**Kick-off: jumping four-wheeled reconnaissance robot**

Police and army search teams need to see onto roofs and behind walls before anyone climbs. Drones are grounded by wind, wires and jamming. We will build a small remote-controlled camera robot that drives on four wheels and jumps over what it can't drive round. The teams buy it ready to use and maintain it themselves. We plan 50 a year.

**What it must do**
- Jump onto a flat roof 6 m up, with the height set by the operator, and make 20 full jumps before it needs new supplies.
- Survive a 7 m fall onto hard ground in any attitude, then drive on whichever way up it lies.
- Drive at 1.5 m/s, climb a 30° slope, turn on the spot and clear 40 mm stones.
- Work for 2 hours on one charge in mixed driving and watching.
- Send video to the teams' present handset over 2.4 GHz WLAN.

**Limits**
- Mass 5 kg: one person carries it with other kit.
- It travels in a vehicle locker of 370 x 500 x 170 mm, ready to drive.
- Rain, dust and sand, from -10 to +35 °C. No immersion.
- An operator must be able to stop the drives, and separately make the jump safe, by hand. Loss of power must leave nothing ready to fire.
- Batteries and supplies are changed in the field with one hex key, without opening the electronics.

**Money**
- Build cost below 15,000 euros each, with no more than 20,000 euros of tooling for the whole product.

Processes and suppliers are open. I want the jump energy, the landing loads and the mass worked out first, since they will fight each other.

**Design reasoning**

**What a 6 m roof asks for**

Lifting 5 kg by 6 m takes 294 J. The robot must also travel forwards, clear the edge and carry its foot along, so I aim at 440 J. A 7 m fall returns nearly as much, and I size the landing for 8 m so that the robot survives its own highest jump.

**Where the energy comes from**

- A steel spring at 800 MPa stores 800²/(4 x 81,500) = 2 J/cm³. 440 J needs about 1.8 kg of wire, over a third of the robot.
- Carbon dioxide at 6 MPa needs 440/6 = 73 cm³, about 14 g a jump. Twenty jumps would take some twenty small cartridges.
- Propane burnt in nitrous oxide: 21 cm³ at 1.38 MPa holds about 0.5 g. One 16 g oxidiser cartridge gives about 30 jumps.

I choose combustion. A smaller charge gives a lower jump.

**A piston that lies down**

The actuator is 185 mm long from head to sole, so upright it would not fit a 170 mm locker. It lies lengthwise on the centreline, foot to the rear, and two legs raise the nose before firing. They sit outside the body on the rear axle line and turn 180° either way, so they work upside down too. A leg under the belly would work one way up only.

Each leg carries half the weight's moment about the rear axle: 5.70 x 9.81 x 0.09/2 = 2.5 N m. A 22 mm gearmotor at 150:1 and a 2:1 spur pair give 14.7 mN m x 300 x 0.7 = 3.1 N m. A clutch slipping at 6.8 N m protects the teeth when a leg is struck.

**Holding and stopping the shot**

The hollow piston is the combustion chamber. Bore is 28 mm and stroke 64 mm. At 27 MPa the peak thrust is 27 x 616 = 16.6 kN. The 7075 cylinder is 32 mm outside at its waist; full pressure there would give a hoop stress of about 200 MPa. A collar passes the thrust to the chassis bridge at about 75 MPa, and crossed ribs spread it.

During filling, a ring magnet and the return spring hold the piston with 285 N. Pressure over the full bore would push with 850 N, so a small face O-ring confines it to the middle, where gas and seal together push with about 100 N.

A polyurethane buffer stops the piston. If the foot is in the air, a 2.5 mm throat should limit the shot to 220 J. The buffer then sees about 22 kN, against 55 kN of proof load in four M5 screws of class 12.9.

**Wheels that are also the springs**

Solid tyres with 10 mm of give would see 447/0.010 = 45 kN from 8 m. I use 152 mm TPU wheels with two rings of open cells. I estimate 26 mm of fold at 6 kN each on four wheels, and 38 mm at 9 kN on two. They pack solid at 42 mm. The lowest screw heads are 47.5 mm above the floor, so the belly stays clear. A 100 mm wheel would leave 21.5 mm and fail the stones. Fins standing 30 mm outboard, and a foam dome on each hub cap, take a fall on the side.

Under the tread of each wheel sits a needle bearing rated 9.4 kN static. On the rear axles it takes 96% of 9 kN, or 8.7 kN. That is too close for an estimated load: 4 mm further out on the tread, it would put 9.5 kN on a front one, so a stronger bearing must be found. At the chassis face, 9 kN on the tread makes 9 x 79.5 = 716 N m; two M5 and two M4 screws a corner bear 950 N m. The tread's outer edge would make it 909, so the landing load has to be measured first.

**Two drive motors, not four**

Two more gearmotors would add 0.49 kg. One 26 mm brushed motor a side drives the front axle at 42:1, and a toothed belt drives the rear one. It gives 58 mN m x 42 x 0.74 = 1.8 N m. A 30° slope needs 1.06 N m a side, and turning on the spot about 0.9 with a friction of 0.8. At 210 rpm the robot runs 1.67 m/s. A clutch slipping at 4.1 N m protects the bevels, and a floating hexagon shaft keeps axle deflection out of them.

**What 50 a year allows**

Castings would need tools that 50 chassis can't repay. The chassis is milled from 7075, with pockets cut from above and below and corners rounded for the cutter. Housings and side walls are milled, round pieces turned, and the sheet covers laser-cut flat. Each housing serves left and right by being turned over. The moulds go to the wheel, at 200 a year, and the rubber foot. The wheel's cells open toward the body and have 0.5° of draft, so the core draws out, though the rim must give over a 1 mm ridge at its mouth.

**Gas, current and cables**

Each gas has its own cartridge, regulator and normally closed valve. The cartridge threads differ, so they can't be swapped. At -10 °C propane still gives about 2.4 bar above the air's pressure for a 2 bar regulator. A normally open valve vents the charge when current fails. One switch cuts the drives, the other the valves and glow plug.

Two 25 Wh packs feed a power board each. Camera, ranger, WLAN radio, motors, bearings, belts and valves are bought. Motors and sensors all sit on the frame, so no cable crosses a moving joint. Looms pass notches in the ribs, and sealant closes those between the aired gas bay and the dry bays, and those between each leg motor's bay and its power board's.

**Building and servicing it**

Sensors, boards, gas manifold and actuator go into the chassis first. Each side, with its two corners, motors and belt, is built on the bench and bolted on whole. Covers follow, then batteries and cartridges, and wheels last. Their hub caps, with the domes bonded on, are tightened with a tubular pin spanner. Each pack comes out through a hatch with six screws. The cartridge block drops through a four-screw hatch after two more screws. Changing a belt means taking a side off. Its leg motor's leads must then be cut free of the sealant in the crossed rib's notch, and the sealant laid anew.

**Check against the brief**

- Roof at 6 m: to be tested. 440 J gives about 7.5 m straight up after the foot is picked up, and 7.0 m at 75°. Upright, the sole would hang 2 mm off the floor, so the robot must lean, and the shot then bears on the sole's edge. Some 20 mm off the axis, 16.6 kN would bend the rod to about 940 MPa, past its steel's yield, so the foot must be made to tilt flat.
- Height setting and 20 jumps: about 30 by calculation; to be tested.
- Fall from 7 m: missed tail first, and to be tested in every other attitude. The sole is only 2 mm inside the wheels' outline, so the foot lands almost at once. If it stops 391 J in 10 mm, the piston sees 39 kN, over twice its firing load, and everything aboard 700 g. Stronger parts wouldn't ease that: the foot needs a core that crushes by up to 25 mm at a steady 20 kN, above the firing load, and is changed after such a fall. It adds mass and length, and must first be shown to hold in a leaning shot. On its side the robot lands on the domes first. Packed to about 10 mm, they leave the fins 7.5 mm of fold before the hub caps take the rest, against 17.5 mm with bare caps, so that drop needs its own test, once the force on hubs and carriers is worked out.
- Either way up: met on belly and back, which the wheels hold 47.5 and 48 mm off the floor. On its side, with bare hub caps, it could come to rest on the fins' tips, and nothing there would right it. So each cap carries a soft dome, a bought buffer of polyurethane foam 30 mm across, standing 22 mm out past the fins; the locker leaves 24 mm a side. With the fin tips 63 mm from the axle and the weight 226 mm up, the robot should topple onto its wheels from 63²/226 = 18 mm. Each dome bears 5.70 x 9.81/2 = 28 N, which should squeeze it by about 2 mm and leave 20 mm. That pose is to be tested.
- Speed: met, 1.67 m/s. Slope and turning: met on torque; grip to be tested.
- Clearance: met, 47.5 mm.
- Two hours: to be tested. 50 Wh allows 25 W on average; camera with its white lamps and radio take 9 W, and the infrared lamps 6 W more.
- Handset: 2.4 GHz WLAN fitted; pairing to be tested.
- Mass: missed. Wheels 1.68, legs 0.18, piston 0.25 and body 3.59 make 5.70 kg. I see no cheap way to lose 0.70 kg: will the teams carry it, and what the foot's core adds?
- Locker: met, 332 x 496 x 152 mm over the domes; the longer foot has 38 mm to grow into.
- Weather and temperature: to be tested. Foam gaskets seal the electronics; the belt bays are only covered, so sand can reach belts that have no tensioner, and those bays still need sealing.
- Making safe: two switches and the normally open vent provide it; to be tested.
- Field changes: met. The cartridge block's M3 screws have button heads, which take the hatches' 2 mm key; cap heads would need a 2.5 mm one. The boards stay covered. The battery hatch bares the leg motor's bay too, and rain could run on from there to the power board, so sealant closes the notch in the crossed rib round all its cables. The battery leads have their slack on the pack's side of it. Rain can still reach the leg motor while the hatch is off, so it needs a sealed case, which isn't in the model yet.
- Cost and tooling: not costed; quotes must be set against the 15,000 and 20,000 euros. Two drive motors, shared left and right housings, flat covers and only two moulded shapes serve them.

Two more faults stay open. The return spring is sized without the surge of the blow, which must be worked out. The three gas valves and both regulators share one thread, so each could be screwed into another's port; each port needs a thread of its own. The valves' leads must be marked, and the valves tried before cartridges go in. Marks alone wouldn't keep the leads from being crossed at the board, so each valve's plug is keyed to fit no other socket.

The foot's crushing core isn't in the model below: its material, length and mass have still to be worked out. That core, the teams' answer on mass and the other open points hold up the release.

design.py (build123d, millimetres) builds the pieces and their assembly, and ends with product, the parts list, where each made piece names the folder of its shop programs. Its other words: bodies: what moves as one, the first standing still; joins: how the copies of a body hold; joints: a tree, each at 0 in the pose drawn; stops: copies that meet at the end of a range; couples: gears, screws, belts and cables; rolls: how it runs on the floor; springs: their two ends; cables: drawn only; order: each copy with the way it comes from, and how far; show: about six seconds of the product at work; along: threaded on before the wire is fixed; yearly: how many are made in a year; spec: the ratings, loads, sizes and flows of such a product; drives: what moves each axis. Part 1 of 4:

FILE: design.py
"""A four-wheeled camera robot that jumps on a combustion piston. x forward, y to the left, z up."""
from collections import namedtuple
from math import acos, atan2, copysign, cos, degrees, hypot, pi, radians, sin, tan

from build123d import *


# ---------------------------------------------------------------- main sizes
WHEEL_R = 76
WHEELBASE = 180
AXLE_X = WHEELBASE / 2
HALF = 22                      # half the height of the frame
GASKET_SHEET, GASKET, SHEET = 1.5, 1, 0.8    # the foam gaskets as cut and as squeezed; the covers
SKIN = HALF + GASKET + SHEET   # outer face of the covers
NOSE_X, TAIL_X, CORNER_X, TAIL_FLAT = 117, -124, -119, 26
EDGE = 0.3                     # lead-in and edge break

# Stations across the robot, from its centre plane outward
Y_CHASSIS, Y_WALL_IN, Y_WALL_OUT, Y_COVER = 95, 135, 140, 141
Y_PULLEY, Y_PULLEY_FLOOR, Y_HEX, Y_PULLEY_OUT = 97, 103.5, 104, 109.5
Y_BELT, BELT_W = 98.5, 9
Y_WEB, Y_WEB_OUT = 108.5, 113.5  # the rear housing's web
Y_MOTOR = 123
Y_SPIGOT, Y_TUBE_END, Y_LIP = 134, 144.5, 146
Y_LEG, LEG_T = 142, 3
Y_HUB, Y_TYRE, Y_TREAD, Y_FINS = 150, 153, 196, 226
Y_BEARING_IN, Y_BEARING_OUT, Y_CARRIER_END, Y_HUB_WEB, Y_BOSS = 148, 171, 188.4, 189, 194.5
Y_CAP, Y_CROWN, Y_CAP_END = 200.5, 204, 208.5

# Ball bearings: bore, outside, width, outside of the inner ring
B6901, B6803, B686, B684 = (12, 24, 6, 15.8), (17, 26, 5, 19.9), (6, 13, 5, 8.2), (4, 9, 4, 5.6)
NEEDLES, NEEDLE_RACE = (15, 21, 12), (12, 15, 12)    # drawn-cup needle bearing HK1512 and its inner ring: bore, outside, width
SLIP = 0.04                    # a sliding or locating fit, off the shaft
PRESS = 0.06                   # a press fit, onto the shaft
TIGHT = 0.01                   # bearing seats: N7 off the bore, k6 onto the shaft, g6 off it; dowels take twice that

# ---------------------------------------------------------------- features
COARSE = {2: 0.4, 2.5: 0.45, 3: 0.5, 4: 0.7, 5: 0.8}
CLEARANCE = {2: 2.4, 2.5: 2.9, 3: 3.4, 4: 4.3, 5: 5.3}
CAP_HEAD = {2: 3.8, 2.5: 4.5, 3: 5.5, 4: 7, 5: 8.5}    # ISO 4762
SUNK_HEAD = 2.24                                       # ISO 10642, times the thread
POINT = 140                                            # angle of the drills' points
UP, DOWN, AHEAD, BACK, LEFT, RIGHT = (0, 0, 1), (0, 0, -1), (1, 0, 0), (-1, 0, 0), (0, 1, 0), (0, -1, 0)
SIDES = (1, -1)

Drilled = namedtuple("Drilled", "name at along d depth flat fit sink tap pitch thread", defaults=(False, False, 0, 0, 0, 0))


def tapped(name, at, along, size, thread, pitch=None, depth=None, flat=False):
    """A hole with `thread` mm of thread; the core hole runs two pitches deeper."""
    pitch = pitch or COARSE[size]
    return Drilled(name, at, along, round((size - pitch) * 20) / 20, depth or round(thread + 2 * pitch, 1), flat, False, 0, size, pitch, thread)


def passing(name, at, along, size, through, sunk=False):
    """A clearance hole for a screw."""
    return Drilled(name, at, along, CLEARANCE[size], through + 0.3, sink=SUNK_HEAD * size * sunk)


def seat(name, at, along, d, depth):
    """A bored H7 seat with a flat shoulder and a lead-in."""
    return Drilled(name, at, along, d, depth, True, True, d + 2 * EDGE)


def section(points, plane=Plane.XZ):
    """A half section from (diameter, height) points, to be revolved."""
    points = [(d / 2, z) for d, z in points]
    with BuildSketch(plane) as half:
        Polygon(*[p for k, p in enumerate(points) if hypot(p[0] - points[k - 1][0], p[1] - points[k - 1][1]) > 1e-6], align=None)
    return half.sketch


def contour(base, *steps, bore=False):
    """(diameter, height) points of a stepped outline that starts at station `base`. A step is (diameter, end station[, chamfer]);
    a pair of diameters is a taper. Proud corners are chamfered."""
    ends = [s[0] if isinstance(s[0], tuple) else (s[0], s[0]) for s in steps]
    way, points, z = (1 if bore else -1), [], 0
    for k, ((d0, d1), step) in enumerate(zip(ends, steps)):
        top, size = step[1] - base, step[2] if len(step) > 2 else EDGE
        first = min(size, max(0, way * (ends[k - 1][1] - d0) / 2)) if k else size
        last = min(size, max(0, way * (ends[k + 1][0] - d1) / 2)) if k + 1 < len(steps) else size
        points += [(d0 + 2 * way * first, z), (d0, z + first), (d1, top - last), (d1 + 2 * way * last, top)]
        z = top
    return [p for k, p in enumerate(points) if not k or hypot(p[0] - points[k - 1][0], p[1] - points[k - 1][1]) > 1e-6]


def turned(outside, bore=None):
    """The half section between an outline and a bore."""
    return section(outside + (bore[::-1] if bore else [(0, outside[-1][1]), (0, outside[0][1])]))


def band(inner, outer, z0, z1):
    """The half section of a plain ring."""
    return section([(inner, z0), (outer, z0), (outer, z1), (inner, z1)])


def drill(holes):
    """Cuts holes into the part that is being built."""
    tools = []
    for h in holes:
        mouth = h.tap or h.d
        wall = [(h.sink, 0), (mouth, (h.sink - mouth) / 2)] if h.sink else [(mouth, 0)]
        wall += [(h.tap, h.thread), (h.d, h.thread)] * bool(h.tap)
        tip = h.depth + (0 if h.flat else h.d / 2 / tan(radians(POINT / 2)))
        half = section([(0, 0), *wall, (h.d, h.depth), (0, tip)])
        tools.append(Plane(h.at, z_dir=h.along) * Solid.revolve(half.face(), 360, Axis.Z))
    for k in sorted({h.name for h in holes}):
        add([t for t, h in zip(tools, holes) if h.name == k], mode=Mode.SUBTRACT)


def polar(r, angle):
    return r * cos(radians(angle)), r * sin(radians(angle))


def circle_of(r, count, start=0):
    return [polar(r, start + 360 * k / count) for k in range(count)]


def hexagon(flats, height=0, waste=None):
    """A hexagon across flats; with `waste`, what lies between it and a circle of that diameter."""
    with BuildSketch(Plane.XY.offset(height)) as shape:
        if waste:
            Circle(waste / 2)
        RegularPolygon(flats / 2, 6, major_radius=False, mode=Mode.SUBTRACT if waste else Mode.ADD)
    return shape.sketch


def pocket(corners, radius, height, bosses=(), pads=()):
    """A pocket's outline as a cutter leaves it: a polygon less round bosses (x, y, d) and pads (x0, y0, x1, y1), its corners rounded."""
    with BuildSketch() as raw:
        Polygon(*corners, align=None)
        for x, y, d in bosses:
            with Locations((x, y)):
                Circle(d / 2, mode=Mode.SUBTRACT)
        for x0, y0, x1, y1 in pads:
            with Locations(((x0 + x1) / 2, (y0 + y1) / 2)):
                Rectangle(abs(x1 - x0), abs(y1 - y0), mode=Mode.SUBTRACT)
    face = raw.faces().sort_by(SortBy.AREA)[-1]
    return Pos(0, 0, height) * Face(face.outer_wire().offset_2d(-radius).offset_2d(radius), face.inner_wires())


def box(x0, y0, x1, y1):
    return [(x0, y0), (x1, y0), (x1, y1), (x0, y1)]


def flipped(corners, side):
    """Corners on the left (1), or their mirror image on the right (-1)."""
    return [(x, side * y) for x, y in corners][::side]


def both_sides(corners):
    """A symmetric outline from its left half, which runs from the front to the rear."""
    return corners + flipped(corners, -1)


def local(side, x, station, across=0):
    """The place of a side piece: its z points outward along the axles, its x forward. The right side is the left one turned over."""
    return Pos(x, side * station, WHEEL_R) * Rot(-90 * side, 0, 0) * Pos(0, across, 0)


def aimed(at, along):
    """The place of a screw whose head bears at `at` and whose shank points `along`."""
    return Plane(at, z_dir=-Vector(along)).location


def places(holes, name, lift=0):
    """The places of the screws in the holes of that name, their heads `lift` above the holes' mouths."""
    return [aimed(Vector(h.at) - Vector(h.along) * lift, h.along) for h in holes if h.name == name]


# ---------------------------------------------------------------- wheel, hub and cap
# A landing from 8 m folds the cells by 26 mm at 6 kN on four wheels, and by 38 mm at 9 kN on two (nose or tail first). They pack solid at 42 mm.
FINS, FIN_TIP_R, FIN_TIP_W, FIN_ROOT_R, FIN_W, FIN_WALL = 20, 63, 2.4, 30, 17, 1.1
TREAD_W, TREAD_RIB, TREAD_RIB_W, STUD_D = Y_TREAD - Y_TYRE, 1, 2.4, 2.4
RIM, RIDGE, RIDGE_W, SPOKE, BRACE, BRACE_R, TYRE_WEB, DRAFT = 1.5, 1, 4, 1.2, 0.9, 52, 2, 0.5
LOBES, LOBE_CIRCLE, LOBE_D, LOBE_ROOT_D = 6, 23, 9, 46
HUB_D, HUB_BORE, HUB_PILOT, HUB_HEX, TYRE_RING_R = 32, 29.4, 29, 11, 26.5
HUB_BUSH = (28.2, 30, 4)       # it runs clear of the carrier, and bears on it when a landing tilts the hub
CAP_D, CROWN_D, CAP_HOLE, CAP_PIN_CIRCLE, CAP_PIN_D = 48, 38, 5, 21.5, 3
CAP_BOSS, CAP_RECESS, CAP_RECESS_DEPTH, AXLE_THREAD = 14, 35.5, 6.6, (8, 1)
COLLAR_RECESS, Y_PILOT_END, CAP_SKIRT = 41, Y_TREAD + 1.8, (45.5, 2)  # under the cap
DOME_D, DOME_L = 30, Y_FINS + 22 - Y_CAP_END    # it stands 22 past the fins; from 18 the robot topples off its side


def fin(inset=0):
    """A pointed side fin; with an inset, the hollow in it."""
    rim, rise = WHEEL_R - TREAD_RIB - 0.6, Y_FINS - Y_TREAD
    if inset:
        rows = [(TREAD_W - TYRE_WEB - 0.5, FIN_ROOT_R + 0.5, 2.8, rim - RIM - 0.4, FIN_W - 2 * inset), (TREAD_W + 0.8 * rise, FIN_TIP_R - 6, 0.8, FIN_TIP_R + 2, 3)]
    else:
        rows = [(TREAD_W, FIN_ROOT_R, 5, rim - 0.4, FIN_W), (TREAD_W + rise, FIN_TIP_R - 1.5, FIN_TIP_W, FIN_TIP_R + 1.5, FIN_TIP_W)]
    return Solid.make_loft([Wire.make_polygon([(r0, -w0 / 2, z), (r1, -w1 / 2, z), (r1, w1 / 2, z), (r0, w0 / 2, z)]) for z, r0, w0, r1, w1 in rows], ruled=True)


def braced_ring(face):
    """All within the outer (1) or inner (-1) face of the straight walls that brace the spokes half way."""
    corners = lambda z: [(x, y, z) for x, y in circle_of(BRACE_R + face * (BRACE / 2 + z * tan(radians(DRAFT))), FINS, 180 / FINS)]
    return Solid.make_loft([Wire.make_polygon(corners(z)) for z in (0, Y_FINS - Y_TYRE)], ruled=True)


def make_wheel(hollow=True):
    r, mid, lean = WHEEL_R - TREAD_RIB, TREAD_W / 2, 0.2
    with BuildPart() as wheel:
        revolve(section([(0, 0), (2 * (r - lean), 0), (2 * r, mid - TREAD_RIB_W / 2), (2 * WHEEL_R, mid - TREAD_RIB_W / 2), (2 * WHEEL_R, mid + TREAD_RIB_W / 2),
                         (2 * r, mid + TREAD_RIB_W / 2), (2 * (r - lean), TREAD_W), (0, TREAD_W)]), Axis.Z)
        with BuildSketch(Plane.XZ) as rib:
            Polygon((r - 1, 0), (WHEEL_R - 2 * lean, 0), (WHEEL_R - lean, mid), (WHEEL_R - 2 * lean, TREAD_W), (r - 1, TREAD_W), align=None)
        cross_rib = extrude(rib.sketch, TREAD_RIB_W / 2, both=True, mode=Mode.PRIVATE)
        studs = [Rot(0, 0, 180 / FINS) * Pos(r - 1, 0, z) * Rot(0, 90, 0) * Solid.make_cone(STUD_D / 2 + 0.6, STUD_D / 4, 1.5) for z in (6, 14, TREAD_W - 14, TREAD_W - 6)]
        with PolarLocations(0, FINS):
            add([cross_rib, fin(), *studs])
        if hollow:
            # two rings of twenty cells, open toward the body, inside a rim with an inward ridge; they fold to take up a landing
            cells = revolve(section([(2 * TYRE_RING_R, 0), (2 * (r - RIM - RIDGE), 0), (2 * (r - RIM - RIDGE), RIDGE_W), (2 * (r - RIM), RIDGE_W + 2 * RIDGE),
                                     (2 * (r - RIM - lean), TREAD_W - TYRE_WEB), (2 * (TYRE_RING_R + 2 * lean), TREAD_W - TYRE_WEB)]), Axis.Z, mode=Mode.PRIVATE)
            thick = SPOKE / 2 + TREAD_W * tan(radians(DRAFT))
            with BuildSketch(Plane.YZ) as web:
                Polygon((-SPOKE / 2, 0), (SPOKE / 2, 0), (thick, TREAD_W), (-thick, TREAD_W), align=None)
            spoke = Pos(TYRE_RING_R - 2, 0, 0) * extrude(web.sketch, r - TYRE_RING_R + 2, mode=Mode.PRIVATE)
            brace = braced_ring(1).cut(braced_ring(-1))
            add(cells.cut(brace, *[Rot(0, 0, 360 * (k + 0.5) / FINS) * spoke for k in range(FINS)]), mode=Mode.SUBTRACT)
            with PolarLocations(0, FINS):
                add(fin(FIN_WALL).cut(brace), mode=Mode.SUBTRACT)
            # six pillars round the screws centre the wheel on the hub
            with BuildSketch() as core:
                Circle(TYRE_RING_R - 1.2)
                with PolarLocations(LOBE_CIRCLE - 2, LOBES):
                    Rectangle(12, 6, mode=Mode.SUBTRACT)
            extrude(core.sketch, TREAD_W - TYRE_WEB, taper=DRAFT, mode=Mode.SUBTRACT)
            revolve(section([(0, 0), (HUB_D + 0.8, 0), (HUB_D - 0.8, TREAD_W), (0, TREAD_W)]), Axis.Z, mode=Mode.SUBTRACT)
            with PolarLocations(LOBE_CIRCLE, LOBES):
                Cone(2.1, 1.7, TREAD_W, align=(Align.CENTER, Align.CENTER, Align.MIN), mode=Mode.SUBTRACT)
    return wheel.part


def lobed(waste=None):
    """The six-lobed outline of hub flange and collar; with `waste`, what lies between it and a circle of that diameter."""
    with BuildSketch() as shape:
        Circle(LOBE_ROOT_D / 2)
        with PolarLocations(LOBE_CIRCLE, LOBES):
            Circle(LOBE_D / 2)
        fillet([v for v in shape.vertices() if abs(hypot(v.X, v.Y) - LOBE_ROOT_D / 2) < 0.01], 3.5)
    return Face(Wire.make_circle(waste / 2), [shape.face().outer_wire()]) if waste else shape.sketch


LOBED_D = 2 * LOBE_CIRCLE + LOBE_D + 1
HUB_OUT = contour(Y_HUB, (LOBED_D, Y_TYRE, 0), (HUB_D, Y_TREAD), (HUB_PILOT - SLIP, Y_PILOT_END))
HUB_IN = contour(Y_HUB, (HUB_BUSH[1], Y_HUB + HUB_BUSH[2]), (HUB_BORE, Y_HUB_WEB, 0), (HUB_HEX, Y_BOSS), (HUB_PILOT - 3, Y_PILOT_END), bore=True)
HUB_HOLES = [passing("wheel screws", (x, y, 0), UP, 3, Y_TYRE - Y_HUB) for x, y in circle_of(LOBE_CIRCLE, LOBES)]


def make_hub(holes=True):
    with BuildPart() as hub:
        revolve(turned(HUB_OUT, HUB_IN), Axis.Z)
        extrude(lobed(LOBED_D + 2), Y_TYRE - Y_HUB, dir=UP, mode=Mode.SUBTRACT)
        extrude(hexagon(HUB_HEX), Y_BOSS - Y_HUB, mode=Mode.SUBTRACT)
        drill(HUB_HOLES * holes)
    return hub.part


HUB_BUSH_OUT, HUB_BUSH_IN = contour(0, (HUB_BUSH[1] + PRESS, HUB_BUSH[2], 0.15)), contour(0, (HUB_BUSH[0] + PRESS, HUB_BUSH[2]), bore=True)


def make_hub_bush():
    with BuildPart() as bush:
        revolve(turned(HUB_BUSH_OUT, HUB_BUSH_IN), Axis.Z)
    return bush.part


COLLAR_T, COLLAR_WEB = Y_CAP - Y_TREAD - 0.2, Y_PILOT_END - Y_TREAD
COLLAR_OUT, COLLAR_IN = contour(0, (LOBED_D, COLLAR_T, 0)), contour(0, (HUB_PILOT, COLLAR_WEB), (COLLAR_RECESS, COLLAR_T, 0), bore=True)
COLLAR_HOLES = [tapped("wheel screws", (x, y, COLLAR_T), DOWN, 3, COLLAR_T + 1) for x, y in circle_of(LOBE_CIRCLE, LOBES)]


def make_collar(holes=True):
    with BuildPart() as collar:
        revolve(turned(COLLAR_OUT, COLLAR_IN), Axis.Z)
        extrude(lobed(LOBED_D + 2), COLLAR_T, dir=UP, mode=Mode.SUBTRACT)
        drill(COLLAR_HOLES * holes)
    return collar.part


CAP_OUT = contour(Y_BOSS, (CAP_BOSS, Y_CAP), (CAP_D, Y_CROWN, 0.6), (CROWN_D, Y_CAP_END, 1.2))
CAP_AXIAL = [tapped("axle thread", (0, 0, 0), UP, AXLE_THREAD[0], 10.5, AXLE_THREAD[1], 12.1, True), Drilled("centre hole", (0, 0, 0), UP, CAP_HOLE, Y_CAP_END - Y_BOSS + 0.5)]
CAP_HOLES = [Drilled("pin spanner holes", (x, y, Y_CAP - Y_BOSS), UP, CAP_PIN_D, Y_CROWN - Y_CAP + 0.3) for x, y in circle_of(CAP_PIN_CIRCLE, LOBES)]


def make_hub_cap(holes=True):
    with BuildPart() as cap:
        revolve(turned(CAP_OUT), Axis.Z)
        revolve(band(CAP_BOSS + 0.5, CAP_RECESS, Y_CAP - Y_BOSS, Y_CAP - Y_BOSS + CAP_RECESS_DEPTH), Axis.Z, mode=Mode.SUBTRACT)
        revolve(band(CAP_RECESS - 1, CAP_SKIRT[0], Y_CAP - Y_BOSS, Y_CAP - Y_BOSS + CAP_SKIRT[1]), Axis.Z, mode=Mode.SUBTRACT)
        drill((CAP_AXIAL + CAP_HOLES) * holes)
    return cap.part


def make_side_dome():
    """Its round end gives the robot nothing to rest on. It leaves the cap's pin spanner holes free."""
    with BuildPart() as dome:
        revolve(band(0, DOME_D, 0, DOME_L), Axis.Z)
        fillet(dome.edges().filter_by(GeomType.CIRCLE).sort_by(Axis.Z)[-1], DOME_D / 2 - 0.5)
    return dome.part


# ---------------------------------------------------------------- axles and their carriers
# The corners are sized for 8 kN on a wheel across the body and 9 kN along it. The needle bearing under the tread (9.4 kN static) takes nine tenths, the 6901 (1.46 kN) the rest.
# A landing on the side goes from the hub through a thrust washer into the carrier's end.
CARRIER_D, FRONT_BORE, REAR_BORE, TUBE_BORE, SKIRT_D, SKIRT_BORE = 28, 22.4, 21, 40, 38.5, 33.8
AXLE_D, AXLE_SEAT, AXLE_COLLAR, AXLE_END = B6901[0], B6901[0] + TIGHT, 15, 203.5
NEEDLE_SEAT = NEEDLES[1] - 4 * TIGHT    # R7, as a drawn cup needs in aluminium
AXLE_SEAL, THRUST_WASHER = (AXLE_COLLAR, 24, 5), (AXLE_COLLAR + 0.2, CARRIER_D, 0.5)
Y_SEAL = Y_CARRIER_END - AXLE_SEAL[2]
FLOAT_HEX, SOCKET, PULLEY_HEX, PULLEY_HEX_D, PULLEY_THREAD = 6, 9, 10, 11.4, (8, 0.75)
Y_AXLE_IN, Y_SHAFT_END = 145, 139.5
Y_BUSH, Y_DRUM, Y_DRUM_END, BUSH_FLANGE, BUSH_L = 118.5, 119.5, 143.5, 1, 7
CARRIER_FLANGE_D, CARRIER_ROOT, CARRIER_SCREWS = 44.4, 1.2, circle_of(18.6, 16, 180 / 16)
Y_SKIRT, PINION_WINDOW, RADIAL_ANGLES = Y_PULLEY_OUT + 1, 18.5, (60, 300)
WAVE_SPRING = (22.5, 25.8, 1.2)    # bore, outside, fitted height; it keeps the clutch shaft on the bearing in the chassis, with 0.6 of float
COVER_EDGE_Y = (Y_WALL_IN + Y_WALL_OUT) / 2
NOSE_OUT = (((CARRIER_D - SLIP, CARRIER_D - 2), Y_BEARING_IN + 10, 0), (CARRIER_D - 2, Y_SEAL - 4), ((CARRIER_D - 2, CARRIER_D - SLIP), Y_SEAL - 1, 0), (CARRIER_D - SLIP, Y_CARRIER_END, 0.5))
NOSE_BORE = ((NEEDLES[1] - 2, Y_BEARING_OUT, 0), (NEEDLE_SEAT, Y_SEAL), (AXLE_SEAL[1], Y_CARRIER_END))

FRONT_CARRIER_OUT = contour(Y_SKIRT, (SKIRT_D - SLIP, Y_TUBE_END, 0.5), (2 * HALF, Y_LIP), ((CARRIER_D + 3, CARRIER_D - SLIP), Y_LIP + 1.5, 0), (CARRIER_D - SLIP, Y_BEARING_IN + 7), *NOSE_OUT)
FRONT_CARRIER_IN = contour(Y_SKIRT, (SKIRT_BORE, Y_SPIGOT), (B6803[1] + TIGHT, Y_SPIGOT + B6803[2] + WAVE_SPRING[2]), (B6901[1] - TIGHT, Y_BEARING_IN + B6901[2], 0.1),
                           (FRONT_BORE, Y_BEARING_OUT - 2, 0), *NOSE_BORE, bore=True)
FRONT_CARRIER_HOLES = [Drilled("pinion's window", (-SKIRT_D / 2, 0, Y_MOTOR - Y_SKIRT), AHEAD, PINION_WINDOW, 6)] + [
    tapped("radial screws", (*polar(SKIRT_D / 2, a), COVER_EDGE_Y - Y_SKIRT), (*polar(-1, a), 0), 2.5, 4.3, depth=5) for a in (*RADIAL_ANGLES, 90, 270)]


def make_front_carrier():
    """Its skirt reaches 34 mm into the housing, past the bevel pair, and takes a landing's moment; the radial screws only keep it in."""
    with BuildPart() as carrier:
        revolve(turned(FRONT_CARRIER_OUT, FRONT_CARRIER_IN), Axis.Z)
        drill(FRONT_CARRIER_HOLES)
    return carrier.part


RING_T = 0.8                   # spiral retaining rings
Y_LEG_RING = Y_DRUM_END + BUSH_FLANGE + 0.05
Y_REAR_BEARING = Y_WEB + 0.1   # leaves the axle its end play
REAR_CARRIER_OUT = contour(Y_WEB, (CARRIER_D - SLIP, Y_WEB_OUT), (CARRIER_FLANGE_D, Y_BUSH, 0.2), (CARRIER_D - SLIP, Y_BEARING_IN + 7), *NOSE_OUT)
REAR_CARRIER_IN = contour(Y_WEB, (B6901[1] - TIGHT, Y_REAR_BEARING + B6901[2]), (REAR_BORE, Y_BEARING_OUT - 2, 0), *NOSE_BORE, bore=True)
REAR_CARRIER_GROOVE = (CARRIER_D - 1.2, Y_LEG_RING - Y_WEB, Y_LEG_RING - Y_WEB + 1)
REAR_CARRIER_HOLES = [passing("flange screws", (x, y, Y_BUSH - Y_WEB), DOWN, 3, Y_BUSH - Y_WEB_OUT, True) for x, y in CARRIER_SCREWS]


def make_rear_carrier():
    with BuildPart() as carrier:
        revolve(turned(REAR_CARRIER_OUT, REAR_CARRIER_IN), Axis.Z)
        on_flange = carrier.edges().filter_by(GeomType.CIRCLE).filter_by_position(Axis.Z, Y_BUSH - Y_WEB - 0.01, Y_BUSH - Y_WEB + 0.01)
        fillet(on_flange.sort_by(SortBy.RADIUS)[0], CARRIER_ROOT)
        revolve(band(REAR_CARRIER_GROOVE[0], CARRIER_D + 1, *REAR_CARRIER_GROOVE[1:]), Axis.Z, mode=Mode.SUBTRACT)
        drill(REAR_CARRIER_HOLES)
    return carrier.part


def make_thrust_washer():
    return make_ring(*THRUST_WASHER)


# The wheel's end of each axle: groove and seat of the needle race, collar for the lip seal, hexagon for the hub, thread for the cap
Y_RACE_SEAT, Y_COLLAR, FRONT_WAIST, AXLE_GROOVE_D = Y_BEARING_OUT - 2, Y_BEARING_OUT + NEEDLE_RACE[2], 10, AXLE_D - 0.7
WHEEL_END = ((AXLE_SEAT, Y_COLLAR, 0), (AXLE_COLLAR, Y_HUB_WEB), (HUB_HEX + 1.5, Y_BOSS - 0.5), (AXLE_THREAD[0] - 1.4, Y_BOSS + 1), (AXLE_THREAD[0], AXLE_END, 0.7))
FRONT_AXLE_OUT = contour(Y_AXLE_IN, (AXLE_SEAT, Y_BEARING_IN + B6901[2] + 1, 0.5), ((AXLE_SEAT, FRONT_WAIST), Y_BEARING_IN + 10, 0), (FRONT_WAIST, Y_RACE_SEAT - 2),
                         ((FRONT_WAIST, AXLE_SEAT), Y_RACE_SEAT, 0), *WHEEL_END)
FRONT_AXLE_GROOVES = [(AXLE_GROOVE_D, y - 1 - Y_AXLE_IN, y - Y_AXLE_IN) for y in (Y_BEARING_IN, Y_BEARING_OUT)]
FRONT_AXLE_HOLES = [Drilled("pilot of the socket", (0, 0, 0), UP, FLOAT_HEX, 38, sink=FLOAT_HEX + 1.4)]


def make_front_axle():
    with BuildPart() as axle:
        revolve(turned(FRONT_AXLE_OUT), Axis.Z)
        for d, z0, z1 in FRONT_AXLE_GROOVES:
            revolve(band(d, AXLE_D + 1, z0, z1), Axis.Z, mode=Mode.SUBTRACT)
        extrude(hexagon(HUB_HEX - 2 * SLIP, Y_HUB_WEB - Y_AXLE_IN, AXLE_COLLAR), Y_BOSS - Y_HUB_WEB, mode=Mode.SUBTRACT)
        drill(FRONT_AXLE_HOLES)
        extrude(hexagon(FLOAT_HEX + 2 * SLIP), SOCKET, mode=Mode.SUBTRACT)
    return axle.part


def pulley_end(hex_end):
    """The pulley's end of a shaft: thread, relief, hexagon."""
    return (PULLEY_THREAD[0], Y_HEX - 1.2, 0.5), (PULLEY_THREAD[0] - 1, Y_HEX), (PULLEY_HEX_D, hex_end)


Y_REAR_AXLE, Y_REAR_PULLEY, Y_SHIM, WAIST_D = 98.5, Y_BELT - 0.5, Y_WEB - 0.5, 8
REAR_AXLE_OUT = contour(Y_REAR_AXLE, *pulley_end(Y_SHIM), (AXLE_SEAT, Y_WEB + B6901[2] + 1, 0.4), ((AXLE_SEAT, WAIST_D), Y_WEB + 13, 0), (WAIST_D, Y_RACE_SEAT - 7), ((WAIST_D, AXLE_SEAT), Y_RACE_SEAT, 0), *WHEEL_END)
REAR_AXLE_GROOVE = (AXLE_GROOVE_D, Y_BEARING_OUT - 1 - Y_REAR_AXLE, Y_BEARING_OUT - Y_REAR_AXLE)
REAR_AXLE_BORE, PULLEY_END_BORE = Drilled("lightening bore", (0, 0, AXLE_END - Y_REAR_AXLE), DOWN, 4, 40), Drilled("lightening bore", (0, 0, 0), UP, 4.5, 18)


def make_rear_axle():
    with BuildPart() as axle:
        revolve(turned(REAR_AXLE_OUT), Axis.Z)
        revolve(band(AXLE_GROOVE_D, AXLE_D + 1, *REAR_AXLE_GROOVE[1:]), Axis.Z, mode=Mode.SUBTRACT)
        extrude(hexagon(HUB_HEX - 2 * SLIP, Y_HUB_WEB - Y_REAR_AXLE, AXLE_COLLAR), Y_BOSS - Y_HUB_WEB, mode=Mode.SUBTRACT)
        extrude(hexagon(PULLEY_HEX - 2 * SLIP, Y_HEX - Y_REAR_AXLE, AXLE_COLLAR), Y_SHIM - Y_HEX, mode=Mode.SUBTRACT)
        drill([REAR_AXLE_BORE, PULLEY_END_BORE])
    return axle.part


# ---------------------------------------------------------------- wheel drive: bevel pair, slip clutch, floating shaft and belt
BEVEL_M, BEVEL_TEETH, PINION_TEETH, BEVEL_FACE = 1, 32, 16, 5.5
Y_CLUTCH, Y_BEVEL, Y_BEVEL_FACE = Y_CHASSIS - B686[2], Y_PULLEY_OUT + 1, 116
CLUTCH_OUT = contour(Y_CLUTCH, (B686[0] - TIGHT, Y_CHASSIS), *pulley_end(Y_PULLEY_OUT + 0.5), (AXLE_D - SLIP, Y_BEVEL_FACE), (18, Y_BEVEL_FACE + 2), (10.5, Y_SPIGOT - 1.5),
                     (19, Y_SPIGOT), (B6803[0] + TIGHT, Y_SHAFT_END))
CLUTCH_HOLES = [Drilled("pilot of the socket", (0, 0, Y_SHAFT_END - Y_CLUTCH), DOWN, FLOAT_HEX, 34, sink=FLOAT_HEX + 1.4)]


def make_clutch_shaft():
    with BuildPart() as shaft:
        revolve(turned(CLUTCH_OUT), Axis.Z)
        extrude(hexagon(PULLEY_HEX - 2 * SLIP, Y_HEX - Y_CLUTCH, AXLE_COLLAR), Y_PULLEY_OUT + 0.5 - Y_HEX, mode=Mode.SUBTRACT)
        drill(CLUTCH_HOLES)
        extrude(hexagon(FLOAT_HEX + 2 * SLIP, Y_SHAFT_END - Y_CLUTCH), -SOCKET, mode=Mode.SUBTRACT)
    return shaft.part


Y_FLOAT = Y_SHAFT_END - SOCKET + 0.1
FLOAT_L = Y_AXLE_IN + SOCKET - 0.1 - Y_FLOAT
FLOAT_OUT = contour(0, (FLOAT_HEX + 1.2, FLOAT_L, 0.7))


def make_floating_shaft():
    with BuildPart() as shaft:
        extrude(hexagon(FLOAT_HEX), FLOAT_L)
        revolve(turned(FLOAT_OUT), Axis.Z, mode=Mode.INTERSECT)
    return shaft.part


# HTD 5M pulleys; the belt is 470 long, and the front pulley's flanges guide it. To change it, both pulleys are drawn off their hexagons with it.
BELT_PITCH, PULLEY_TEETH, GROOVE_R, GROOVE_DEPTH, BELT_BACK = 5, 22, 1.6, 2.2, 1.7
PULLEY_D, PULLEY_FLANGE_D, PULLEY_STEP, PULLEY_RECESS = round(PULLEY_TEETH * BELT_PITCH / pi - 1.14, 1), 38, 28, 26
PULLEY_OUT = contour(Y_PULLEY, (PULLEY_STEP + PRESS, Y_PULLEY + 1, 0.2), (PULLEY_D, Y_PULLEY_OUT - 1.5, 0), (PULLEY_FLANGE_D, Y_PULLEY_OUT))
PULLEY_IN = contour(Y_PULLEY, (PULLEY_RECESS, Y_PULLEY_FLOOR), (PULLEY_HEX, Y_PULLEY_OUT), bore=True)
GROOVE_CENTRE = PULLEY_D / 2 - GROOVE_DEPTH + GROOVE_R
FLANGE_OUT, FLANGE_IN = contour(0, (PULLEY_FLANGE_D, 1, 0.2)), contour(0, (PULLEY_STEP, 1, 0), bore=True)
REAR_PULLEY_OUT = contour(Y_REAR_PULLEY, (PULLEY_D, Y_SHIM, 0.2))
REAR_PULLEY_IN = contour(Y_REAR_PULLEY, (PULLEY_RECESS, Y_PULLEY_FLOOR), (PULLEY_HEX, Y_SHIM), bore=True)


def make_toothed(outside, bore, start):
    with BuildPart() as pulley:
        revolve(turned(outside, bore), Axis.Z)
        with BuildSketch(Plane.XY.offset(start)):
            with PolarLocations(GROOVE_CENTRE + 1, PULLEY_TEETH):
                SlotCenterToCenter(2, 2 * GROOVE_R)
        extrude(amount=BELT_W + 1, mode=Mode.SUBTRACT)
        extrude(hexagon(PULLEY_HEX), outside[-1][1], mode=Mode.SUBTRACT)
    return pulley.part


def make_pulley():
    return make_toothed(PULLEY_OUT, PULLEY_IN, 1)


def make_rear_pulley():
    return make_toothed(REAR_PULLEY_OUT, REAR_PULLEY_IN, 0)


def make_pulley_flange():
    with BuildPart() as flange:
        revolve(turned(FLANGE_OUT, FLANGE_IN), Axis.Z)
    return flange.part


def make_belt():
    with BuildPart() as belt:
        with BuildSketch():
            SlotCenterToCenter(WHEELBASE, PULLEY_D + 2 * BELT_BACK)
            SlotCenterToCenter(WHEELBASE, PULLEY_D, mode=Mode.SUBTRACT)
            with GridLocations(BELT_PITCH, PULLEY_D - 1, 31, 2):  # teeth on the free runs only
                Circle(1.5)
        extrude(amount=BELT_W)
    return belt.part


def make_ring(inner, outer, height):
    with BuildPart() as ring:
        revolve(band(inner, outer, 0, height), Axis.Z)
    return ring.part


FRICTION_DISC, FRICTION_RING = (AXLE_D + 0.3, 28, 1), (34.3, 39.3, 0.5)


def make_friction_disc():
    return make_ring(*FRICTION_DISC)


def make_friction_ring():
    return make_ring(*FRICTION_RING)


def tooth_gap(module, teeth, backlash):
    """The gap between two involute teeth (20 degrees), about the x axis, as one flank from root to beyond the tip."""
    pitch = module * teeth / 2
    base, root = pitch * cos(radians(20)), pitch - 1.25 * module
    involute = lambda r: tan(acos(min(base / r, 1))) - acos(min(base / r, 1))
    half = lambda r: pi / (2 * teeth) + backlash / (2 * pitch) - involute(pitch) + involute(r)
    return [(r * cos(half(r)), r * sin(half(r))) for r in (root + (2.35 * module) * k / 6 for k in range(7))]


def make_bevel(teeth, mate, back, hub_d, front, bore):
    """A straight bevel gear, its apex at the origin and its back face at z = -back."""
    cone, length = atan2(teeth, mate), BEVEL_M * hypot(teeth, mate) / 2
    along, out, toe = Vector(sin(cone), 0, -cos(cone)), Vector(cos(cone), 0, sin(cone)), 1 - BEVEL_FACE / length
    spot = lambda height, size=1: (lambda v: (2 * v.X, v.Z))((along * length + out * height) * size)
    heel, toe_root = spot(-1.8 * BEVEL_M), spot(-1.8 * BEVEL_M, toe)
    flank = [(x - BEVEL_M * teeth / cos(cone) / 2, y) for x, y in tooth_gap(BEVEL_M, teeth / cos(cone), 0.05)]
    flank.append((1.6 * BEVEL_M, flank[-1][1]))
    outline = [along * length + out * h + Vector(0, w, 0) for h, w in flank + [(h, -w) for h, w in flank[::-1]]]
    gap = Solid.make_loft([Wire.make_polygon([p * size for p in outline]) for size in (toe - 0.03, 1.03)], ruled=True)
    with BuildPart() as gear:
        revolve(section([(bore, -back), (hub_d, -back), (hub_d, heel[1]), heel, spot(BEVEL_M), spot(BEVEL_M, toe), toe_root, (toe_root[0] - 0.4, -front), (bore, -front)]), Axis.Z)
        with PolarLocations(0, teeth):
            add(gap, mode=Mode.SUBTRACT)
    return gear.part


# Gearmotors: diameter, length, pilot, shaft diameter and length, screw size, screw places
Gearmotor = namedtuple("Gearmotor", "d length pilot shaft shaft_l screw screws")
DRIVE_MOTOR = Gearmotor(26, 92, 13, 6, 17, 2, circle_of(10, 4, 45))
LEG_MOTOR = Gearmotor(22, 72, 10, 4, 11.5, 2.5, circle_of(8.5, 2, 90))
SHAFT_ROOT = 8.4               # how far the output shafts are drawn into the gearboxes
BLOCK_X, MOUNT_T, PINION_HOLE, PINION_BACK, PINION_HUB, PINION_SCREW = -28, 4, 18.4, 26, 13, 22
MOTOR_X = AXLE_X + BLOCK_X - MOUNT_T


def make_bevel_gear():
    return make_bevel(BEVEL_TEETH, PINION_TEETH, Y_MOTOR - Y_BEVEL, FRICTION_DISC[1], Y_MOTOR - Y_BEVEL_FACE, AXLE_D)


def make_bevel_pinion():
    with BuildPart() as pinion:
        add(Rot(0, 0, 180 / PINION_TEETH) * make_bevel(PINION_TEETH, BEVEL_TEETH, PINION_BACK, PINION_HUB, 11.7, DRIVE_MOTOR.shaft))
        drill([Drilled("set screw", (PINION_HUB / 2, 0, -PINION_SCREW), BACK, 3, 4.5, True)])
    return pinion.part


def make_gearmotor(m):
    """The case: planetary gearbox, motor and end cap, behind z = 0."""
    with BuildPart() as case:
        outline = contour(-m.length, (m.d - 2, 7 - m.length), (m.d, -33), (m.d - 1, -31), (m.d, 0), (m.pilot - SLIP, 1.5))
        revolve(turned([(d, z - m.length) for d, z in outline]), Axis.Z)
        drill([Drilled("output", (0, 0, 1.5), DOWN, m.shaft + 0.06, 10, True)] + [Drilled("screws", (x, y, 0), DOWN, m.screw, 6, True) for x, y in m.screws])
    return case.part


def make_motor_shaft(m):
    with BuildPart() as shaft:
        revolve(turned(contour(0, (m.shaft - 0.01, m.shaft_l + SHAFT_ROOT))), Axis.Z)
        with Locations((m.shaft / 2 - 0.5, 0, 13)):
            Box(2, m.shaft, m.shaft_l, align=(Align.MIN, Align.CENTER, Align.MIN), mode=Mode.SUBTRACT)
    return shaft.part


MOUNT_EAR, MOUNT_SPIGOT = 17.5, 1.5
MOUNT_HOLES = [seat("gearbox pilot", (0, 0, MOUNT_T + MOUNT_SPIGOT), DOWN, DRIVE_MOTOR.pilot, MOUNT_T + MOUNT_SPIGOT + 0.5),
               *[Drilled("counterbores", (x, y, MOUNT_T + MOUNT_SPIGOT), DOWN, 4.2, MOUNT_SPIGOT + 2.2, True) for x, y in DRIVE_MOTOR.screws],
               *[passing("gearbox screws", (x, y, MOUNT_T - 2.2), DOWN, 2, MOUNT_T - 2.2) for x, y in DRIVE_MOTOR.screws],
               *[passing("mount screws", (s * MOUNT_EAR, 0, MOUNT_T), DOWN, 3, MOUNT_T) for s in SIDES]]


def make_motor_mount(holes=True):
    with BuildPart() as mount:
        with BuildSketch():
            Circle(DRIVE_MOTOR.d / 2 + 0.2)
            SlotCenterToCenter(2 * MOUNT_EAR, 8)
            fillet([v for v in vertices() if abs(abs(v.Y) - 4) < 0.01 and abs(v.X) < MOUNT_EAR - 1], 3.5)
        extrude(amount=MOUNT_T)
        revolve(band(0, PINION_HOLE - SLIP, MOUNT_T, MOUNT_T + MOUNT_SPIGOT), Axis.Z)
        drill(MOUNT_HOLES * holes)
    return mount.part


CLAMP_X, CLAMP_T, CLAMP_SCREW, CLAMP_LUG = -8, 6, 16, Y_WALL_IN - Y_MOTOR - 0.5
CLAMP_HOLES = [tapped("clamp screws", (s * CLAMP_SCREW, CLAMP_LUG, CLAMP_T / 2), RIGHT, 2.5, 8) for s in SIDES]


def make_motor_clamp(holes=True):
    """A saddle that two screws draw toward the side wall, with the motor's tail between them."""
    r = DRIVE_MOTOR.d / 2
    with BuildPart() as clamp:
        with BuildSketch():
            Circle(r + 2)
            with Locations((0, CLAMP_LUG / 2)):
                Rectangle(2 * CLAMP_SCREW + 6, CLAMP_LUG)
            fillet([v for v in vertices() if abs(v.Y) < 0.01 and abs(v.X) < r + 2.1], 3.2)
            with Locations((0, r)):
                SlotCenterToCenter(2 * r, 2 * r, rotation=90, mode=Mode.SUBTRACT)
        extrude(amount=CLAMP_T)
        drill(CLAMP_HOLES * holes)
    return clamp.part


# ---------------------------------------------------------------- leg drive: coupler, spur pair, slip clutch and leg
SPUR_M, GEAR_TEETH, SPUR_TEETH, BACKLASH = 0.8, 52, 26, 0.06
LEG_DRIVE_X = SPUR_M * (GEAR_TEETH + SPUR_TEETH) / 2
Y_SPRING, Y_GEAR, GEAR_W, Y_DRUM_FACE, Y_SPUR = 121.4, 123, 4.5, 128, 122.5
DRUM_D, DRUM_STUB, DRUM_BORE, DRUM_PILOT = 50, 34, 30, 33
TRACK = (40, 43, 2)            # the encoder's ring lies under the covers; only the drum's rim shows in their windows
DRUM_NECK = 2 * HALF - 0.6
DRUM_SEAL = (DRUM_NECK, DRUM_D, 1)    # a felt ring on the rim, squeezed by a fifth against side wall and end plate
Y_RIM, Y_RIM_END = Y_DRUM_FACE + TRACK[2], Y_WALL_IN - 0.8 * DRUM_SEAL[2]
LEG_L, LEG_BOSS_R, LEG_SHOULDER, LEG_SHOULDER_W, LEG_TIP_R, LEG_SCREW_R = 124, 23.5, 101, 36, 6, 19.5
LEG_WINDOWS = ((49, 21), (72, 19), (93, 17))
DRUM_OUT = contour(Y_DRUM, (DRUM_STUB - SLIP, Y_DRUM_FACE), (TRACK[0] - SLIP, Y_RIM), (DRUM_D, Y_RIM_END), (DRUM_NECK, Y_LEG), (DRUM_PILOT - SLIP, Y_DRUM_END))
DRUM_IN = contour(Y_DRUM, (DRUM_BORE, Y_DRUM_END), bore=True)
DRUM_GROOVE = (DRUM_STUB - 1.4, Y_SPRING - RING_T - Y_DRUM - 0.1, Y_SPRING - Y_DRUM)
DRUM_RECESS = (38, Y_RIM + 1 - Y_DRUM, Y_RIM_END - Y_DRUM)
DRUM_HOLES = [tapped("leg screws", (x, y, Y_LEG - Y_DRUM), DOWN, 2, 5.6) for x, y in circle_of(LEG_SCREW_R, 6)] + [
    Drilled("lightening holes", (x, y, Y_LEG - Y_DRUM), DOWN, 4, 6) for start in (20, 40) for x, y in circle_of(18.6, 6, start)]


def make_clutch_drum():
    with BuildPart() as drum:
        revolve(turned(DRUM_OUT, DRUM_IN), Axis.Z)
        revolve(band(DRUM_GROOVE[0], DRUM_STUB + 1, *DRUM_GROOVE[1:]), Axis.Z, mode=Mode.SUBTRACT)
        revolve(band(DRUM_BORE - 1, *DRUM_RECESS), Axis.Z, mode=Mode.SUBTRACT)
        drill(DRUM_HOLES)
    return drum.part


DRUM_BUSH_OUT = contour(0, (DRUM_STUB - 1.2, BUSH_FLANGE, 0), (DRUM_BORE + PRESS, BUSH_FLANGE + BUSH_L))
DRUM_BUSH_IN = contour(0, ((CARRIER_D + PRESS + 2 * CARRIER_ROOT, CARRIER_D + PRESS), CARRIER_ROOT, 0), (CARRIER_D + PRESS, BUSH_FLANGE + BUSH_L, 0.2), bore=True)    # it clears the carrier's root


def make_drum_seal():
    return make_ring(*DRUM_SEAL)


def make_flanged_bush():
    """Pressing it in closes its bore to the carrier's nominal size; its flange is trapped."""
    with BuildPart() as bush:
        revolve(turned(DRUM_BUSH_OUT, DRUM_BUSH_IN), Axis.Z)
    return bush.part


def spur(teeth):
    """The outline of a spur gear with a tooth on the x axis."""
    flank = tooth_gap(SPUR_M, teeth, BACKLASH)
    with BuildSketch() as gap:
        with BuildLine():
            Spline(*flank)
            Spline(*[(x, -y) for x, y in flank])
            for x, y in (flank[0], flank[-1]):
                Line((x, y), (x, -y))
        make_face()
    with BuildSketch() as outline:
        Circle(SPUR_M * (teeth + 2) / 2)
        with PolarLocations(0, teeth, 180 / teeth):
            add(gap.sketch, mode=Mode.SUBTRACT)
    return outline.sketch


SPUR_W, SPUR_HEX = Y_GEAR + GEAR_W - Y_SPUR, 7


def make_leg_gear():
    with BuildPart() as gear:
        extrude(spur(GEAR_TEETH), GEAR_W)
        revolve(band(0, DRUM_STUB, 0, GEAR_W), Axis.Z, mode=Mode.SUBTRACT)
    return gear.part


def make_leg_pinion():
    with BuildPart() as pinion:
        extrude(spur(SPUR_TEETH), SPUR_W)
        extrude(hexagon(SPUR_HEX), SPUR_W, mode=Mode.SUBTRACT)
    return pinion.part


Y_COUPLER, Y_CLIP, Y_COUPLER_SCREW, COUPLER_D = Y_WEB_OUT + 0.5, Y_SPUR + SPUR_W + 0.05, Y_WEB_OUT + 3.7, 11

COUPLER_OUT = contour(Y_COUPLER, (COUPLER_D, Y_SPUR), (SPUR_HEX + 0.9, Y_SPUR + SPUR_W, 0), (6.5, Y_WALL_IN - 1), (5.4, Y_WALL_IN), (B684[0] - TIGHT, Y_WALL_IN + B684[2] - 0.5))
COUPLER_GROOVE = (5, Y_SPUR + SPUR_W - Y_COUPLER, Y_CLIP + 0.75 - Y_COUPLER)
COUPLER_BORE = Drilled("gearbox shaft", (0, 0, 0), UP, LEG_MOTOR.shaft, 7, fit=True, sink=LEG_MOTOR.shaft + 2 * EDGE)
COUPLER_HOLES = [tapped("set screw", (COUPLER_D / 2, 0, Y_COUPLER_SCREW - Y_COUPLER), BACK, 4, 5.8, depth=6.9)]


def make_coupler():
    with BuildPart() as coupler:
        revolve(turned(COUPLER_OUT), Axis.Z)
        revolve(band(COUPLER_GROOVE[0], 9, *COUPLER_GROOVE[1:]), Axis.Z, mode=Mode.SUBTRACT)
        extrude(hexagon(SPUR_HEX - 2 * SLIP, Y_SPUR - Y_COUPLER, COUPLER_D + 1), SPUR_W, mode=Mode.SUBTRACT)
        drill([COUPLER_BORE] + COUPLER_HOLES)
    return coupler.part


LEG_HOLES = [seat("pilot", (0, 0, LEG_T), DOWN, DRUM_PILOT, LEG_T + 0.5)._replace(sink=0)] + [passing("leg screws", (x, y, LEG_T), DOWN, 2, LEG_T, True) for x, y in circle_of(LEG_SCREW_R, 6)]


def make_leg(holes=True):
    with BuildPart() as leg:
        with BuildSketch() as blade:
            Polygon(*both_sides([(LEG_L, LEG_TIP_R / 2), (LEG_SHOULDER, LEG_SHOULDER_W / 2), (0, LEG_BOSS_R)])[::1], align=None)
            fillet(blade.vertices().group_by(Axis.X)[-1], LEG_TIP_R - 1)
            fillet([v for v in blade.vertices() if abs(v.X - LEG_SHOULDER) < 0.01], 12)
            with BuildLine():
                ThreePointArc((0, LEG_BOSS_R), (-LEG_BOSS_R, 0), (0, -LEG_BOSS_R))
                Line((0, -LEG_BOSS_R), (0, LEG_BOSS_R))
            make_face()
            for x, d in LEG_WINDOWS:
                with Locations((x, 0)):
                    Circle(d / 2, mode=Mode.SUBTRACT)
        extrude(amount=LEG_T)
        drill(LEG_HOLES * holes)
    return leg.part


# ---------------------------------------------------------------- corner housings and side walls; their y is the robot's height
# Each corner is held to the chassis by two M5 and two M4 screws of class 12.9, which bear 950 N m at their proof load; 8 kN on the tread make 636.
TUBE_FLANGE_X, TUBE_FLANGE_T, TUBE_PILOT = 25, 9, 1.5
LAMP_X, LAMP_H, Y_LAMP, LAMP_W, LAMP_T, LAMP_WIRE, PAD_BLEND = 23.5, 26, 112, 28, 3.5, (22.4, 8), 5.5
GROMMET, MOTOR_GROMMET, SLEEVING = (13.5, 11, 0.6), (24, LEG_MOTOR.d - 0.4), (1.4, 2.2, 23)  # where cables pass the side walls
LAMP_SCREWS = [(s * 10, Y_LAMP + LAMP_W / 2 + t * 10) for s in SIDES for t in (-1, 0.8)]
FLANGE_SCREWS, FRONT_TIES = [(19.8, s * 17.5) for s in SIDES], [(-24, s * 11.8) for s in SIDES]
REAR_SCREWS, REAR_TIES = [(-23.4, s * 17.7) for s in SIDES], [(48, s * 10.8) for s in SIDES]
# Wall screws make each side a unit on the bench; two dowels line the coupler's bearing up with the gearbox
FRONT_WALL_SCREWS, REAR_WALL_SCREWS, WALL_DOWELS = ([(x, s * z) for s in SIDES] for x, z in ((FRONT_TIES[0][0], 18.3), (46.3, 17.2), (50.3, 19.3)))
DOWEL, WALL_DOWEL = (3, 8), (2.5, 6)
BELT_SLOT, BELT_SLOT_DEPTH = (14.5, 19.5), 13.5
# Cover screws; left and right housings are alike, so each has its holes above and below
WEB_SCREW, COVER_BOSS = (15, (Y_WEB + Y_WEB_OUT) / 2), (14.7, 6)    # the heads of the flange screws pass the boss
FRONT_TOP_SCREWS, REAR_COVER_SCREWS = ((14.5, Y_CHASSIS + TUBE_FLANGE_T / 2), (12.5, Y_LAMP + COVER_BOSS[1] / 2)), ((-WEB_SCREW[0], WEB_SCREW[1]), (48, 125))
FRONT_BOTTOM_SCREW = (-14, 117)
COVER_THREAD = 5.4
TUBE_L, BLOCK_L = Y_TUBE_END - Y_CHASSIS, Y_WALL_IN - Y_CHASSIS
FRONT_HOUSING_HOLES = [
    seat("bore", (0, 0, TUBE_L), DOWN, SKIRT_D, TUBE_L + 0.5),
    seat("pulley's room", (0, 0, 0), UP, TUBE_BORE, Y_SKIRT - Y_CHASSIS),
    Drilled("lightening hole", (BLOCK_X, 0, TUBE_FLANGE_T), AHEAD, 14, 10, True),
    *[passing("flange screws", (x, y, 0), UP, 5, TUBE_FLANGE_T) for x, y in FLANGE_SCREWS],
    *[tapped("wall screws", (x, y, BLOCK_L), DOWN, 2, 6) for x, y in FRONT_WALL_SCREWS],
    *[passing("tie screws", (x, y, 0), UP, 4, BLOCK_L) for x, y in FRONT_TIES],
    Drilled("lamp wire", (*LAMP_WIRE, 0), UP, SLEEVING[1], TUBE_FLANGE_T + 0.3),
    seat("pinion", (BLOCK_X, 0, Y_MOTOR - Y_CHASSIS), AHEAD, PINION_HOLE, 11.5),
    *[tapped("mount screws", (BLOCK_X, s * MOUNT_EAR, Y_MOTOR - Y_CHASSIS), AHEAD, 3, 7) for s in SIDES],
    *[tapped("lamp screws", (LAMP_X, y, station - Y_CHASSIS), BACK, 2, 4) for y, station in LAMP_SCREWS],
    *[tapped("cover screws", (x, s * HALF, y - Y_CHASSIS), (0, -s, 0), 2.5, COVER_THREAD - 0.4) for s in SIDES for x, y in (*FRONT_TOP_SCREWS, FRONT_BOTTOM_SCREW)],
    *[passing("carrier screws", (*polar(HALF, a), COVER_EDGE_Y - Y_CHASSIS), (*polar(-1, a), 0), 2.5, 3) for a in RADIAL_ANGLES],
    *[passing("cover screws into the carrier", (0, s * HALF, COVER_EDGE_Y - Y_CHASSIS), (0, -s, 0), 2.5, 3) for s in SIDES]]


def make_front_housing(holes=True):
    with BuildPart() as housing:
        with BuildSketch() as flange:
            Polygon(*box(BLOCK_X, -HALF, TUBE_FLANGE_X, HALF), align=None)
            fillet(flange.vertices().group_by(Axis.X)[-1], 3)
        extrude(amount=TUBE_FLANGE_T)
        with BuildSketch():
            Polygon(*box(BLOCK_X, -HALF, 0, HALF), align=None)
        extrude(amount=BLOCK_L)
        revolve(band(0, 2 * HALF, 0, TUBE_L), Axis.Z)
        with BuildSketch(Plane.XY.offset(Y_LAMP - Y_CHASSIS)) as pad:
            Circle(HALF)
            Polygon(*box(0, -LAMP_H / 2, LAMP_X, LAMP_H / 2), align=None)
            fillet([v for v in pad.vertices() if abs(abs(v.Y) - LAMP_H / 2) < 0.01 and v.X < LAMP_X - 1], PAD_BLEND)
        extrude(amount=LAMP_W)
        with BuildSketch(Plane.XY.offset(Y_LAMP - Y_CHASSIS)) as boss:
            Circle(HALF)
            Polygon(*box(0, -HALF, COVER_BOSS[0], HALF), align=None)
            fillet([v for v in boss.vertices() if abs(v.X - COVER_BOSS[0]) < 0.01 and abs(v.Y) < HALF - 1], PAD_BLEND)
        extrude(amount=COVER_BOSS[1])
        with BuildSketch():
            with Locations(*[(BLOCK_X / 2 - 2, s * sum(BELT_SLOT) / 2) for s in SIDES]):
                SlotOverall(-BLOCK_X + 6, BELT_SLOT[1] - BELT_SLOT[0])
        extrude(amount=BELT_SLOT_DEPTH, mode=Mode.SUBTRACT)
        drill(FRONT_HOUSING_HOLES * holes)
    return housing.part


REAR_X, POST_X, HOUSING_END, POST_GAP, REAR_WALL = CORNER_X + AXLE_X, 44.5, 52.5, 6.5, 1.2
CORNER_PAD = (-17, 13.2)       # the solid corner under each housing screw
END_PLATE_T, END_PLATE_TIP, END_PLATE_SCREW = 4, 9, 13    # it closes the gear bay behind the drum
ANTENNA_Y, ANTENNA_Z, SMA = 104, 9, (6.35, 0.706)  # SMA bulkhead, 1/4-36
SENSOR_AT, SENSOR_D = polar(26, 36), 7
WEB_IN, WEB_OUT = Y_WEB - Y_CHASSIS, Y_WEB_OUT - Y_CHASSIS
Y_END_PLATE_SCREW = Y_WALL_IN + END_PLATE_T / 2
REAR_HOUSING_HOLES = [
    seat("carrier", (0, 0, WEB_OUT), DOWN, CARRIER_D, WEB_OUT - WEB_IN + 0.5),
    seat("gearbox pilot", (LEG_DRIVE_X, 0, WEB_OUT), DOWN, LEG_MOTOR.pilot, WEB_OUT - WEB_IN + 0.5),
    *[tapped("carrier screws", (x, y, WEB_OUT), DOWN, 3, WEB_OUT - WEB_IN + 1) for x, y in CARRIER_SCREWS],
    *[passing("gearbox screws", (LEG_DRIVE_X + x, y, WEB_OUT), DOWN, 2.5, WEB_OUT - WEB_IN) for x, y in LEG_MOTOR.screws],
    tapped("angle sensor", (*SENSOR_AT, WEB_OUT), DOWN, 4, WEB_OUT - WEB_IN + 1.5),
    *[passing("housing screws", (x, y, WEB_OUT), DOWN, 5, WEB_OUT) for x, y in REAR_SCREWS],
    *[passing("end plate screws", (REAR_X, s * END_PLATE_SCREW, Y_END_PLATE_SCREW - Y_CHASSIS), AHEAD, 2, REAR_WALL) for s in SIDES],
    *[tapped("wall screws", (x, y, BLOCK_L), DOWN, 2, 6) for x, y in REAR_WALL_SCREWS],
    *[Drilled("wall dowels", (x, y, BLOCK_L), DOWN, WALL_DOWEL[0] - 2 * TIGHT, 3.5, fit=True, sink=WALL_DOWEL[0] + 2 * EDGE) for x, y in WALL_DOWELS],
    *[passing("tie screws", (x, y, BLOCK_L), DOWN, 4, BLOCK_L) for x, y in REAR_TIES],
    *[Drilled("dowels", (x, y, 0), UP, 3, 5, fit=True, sink=3 + 2 * EDGE) for x, y in ((48, 0), (-24, 0))],
    *[tapped("cover screws", (x, s * HALF, y - Y_CHASSIS), (0, -s, 0), 2.5, COVER_THREAD) for s in SIDES for x, y in (*REAR_COVER_SCREWS, WEB_SCREW)],
    tapped("antenna", (REAR_X, -ANTENNA_Z, ANTENNA_Y - Y_CHASSIS), AHEAD, SMA[0], 6, SMA[1])]


def make_rear_housing(holes=True):
    with BuildPart() as housing:
        with BuildSketch():
            Polygon(*box(REAR_X, -HALF, HOUSING_END, HALF), align=None)
        extrude(amount=WEB_OUT)
        with BuildSketch(Plane.XY.offset(WEB_OUT)):
            Polygon(*box(REAR_X, -HALF, REAR_X + REAR_WALL, HALF), align=None)
        extrude(amount=Y_WALL_OUT - Y_WEB_OUT)
        with BuildSketch(Plane.XY.offset(WEB_OUT)):
            for s in SIDES:
                Polygon(*flipped(box(POST_X, POST_GAP, HOUSING_END, HALF), s), align=None)
        extrude(amount=Y_WALL_IN - Y_WEB_OUT)
        # room for pulley, belt and leg motor
        pads = [(POST_X, -BELT_SLOT[0], HOUSING_END + 9, BELT_SLOT[0]), (REAR_X, -4, -24, 4)] + [(REAR_X, s * CORNER_PAD[1], CORNER_PAD[0], s * HALF) for s in SIDES]
        extrude(pocket(box(REAR_X + 4, -HALF + 2, HOUSING_END + 5, HALF - 2), 2.2, 0, [(-24, 0, 6.5)], pads), WEB_IN, dir=UP, mode=Mode.SUBTRACT)
        drill(REAR_HOUSING_HOLES * holes)
    return housing.part


END_PLATE_HOLES = [tapped("screws", (REAR_X + REAR_WALL, s * END_PLATE_SCREW, END_PLATE_T / 2), AHEAD, 2, 5.5) for s in SIDES]


def make_end_plate(holes=True):
    """It goes in after the housing screws, whose heads pass its place."""
    with BuildPart() as plate:
        with BuildSketch():
            Polygon(*box(REAR_X + REAR_WALL, -HALF, -END_PLATE_TIP, HALF), align=None)
            Circle(HALF + 0.3, mode=Mode.SUBTRACT)
        extrude(amount=END_PLATE_T)
        drill(END_PLATE_HOLES * holes)
    return plate.part


WALL_T, WALL_SKIN, WALL_RIM, WALL_ENDS, WALL_SCREWS = Y_WALL_OUT - Y_WALL_IN, 0.8, 2.5, (END_PLATE_TIP - AXLE_X, AXLE_X - 16), (-17, 31)
TIES = [(AXLE_X + x, y) for x, y in FRONT_TIES] + [(x - AXLE_X, y) for x, y in REAR_TIES]
WALL_FIXINGS = [(AXLE_X + x, y) for x, y in FRONT_WALL_SCREWS] + [(x - AXLE_X, y) for x, y in REAR_WALL_SCREWS]
TIE_SEAT, WALL_SEAT, TIE_PAD, BEARING_BAR = 2.5, 2.8, (61.5, 8), 6.5
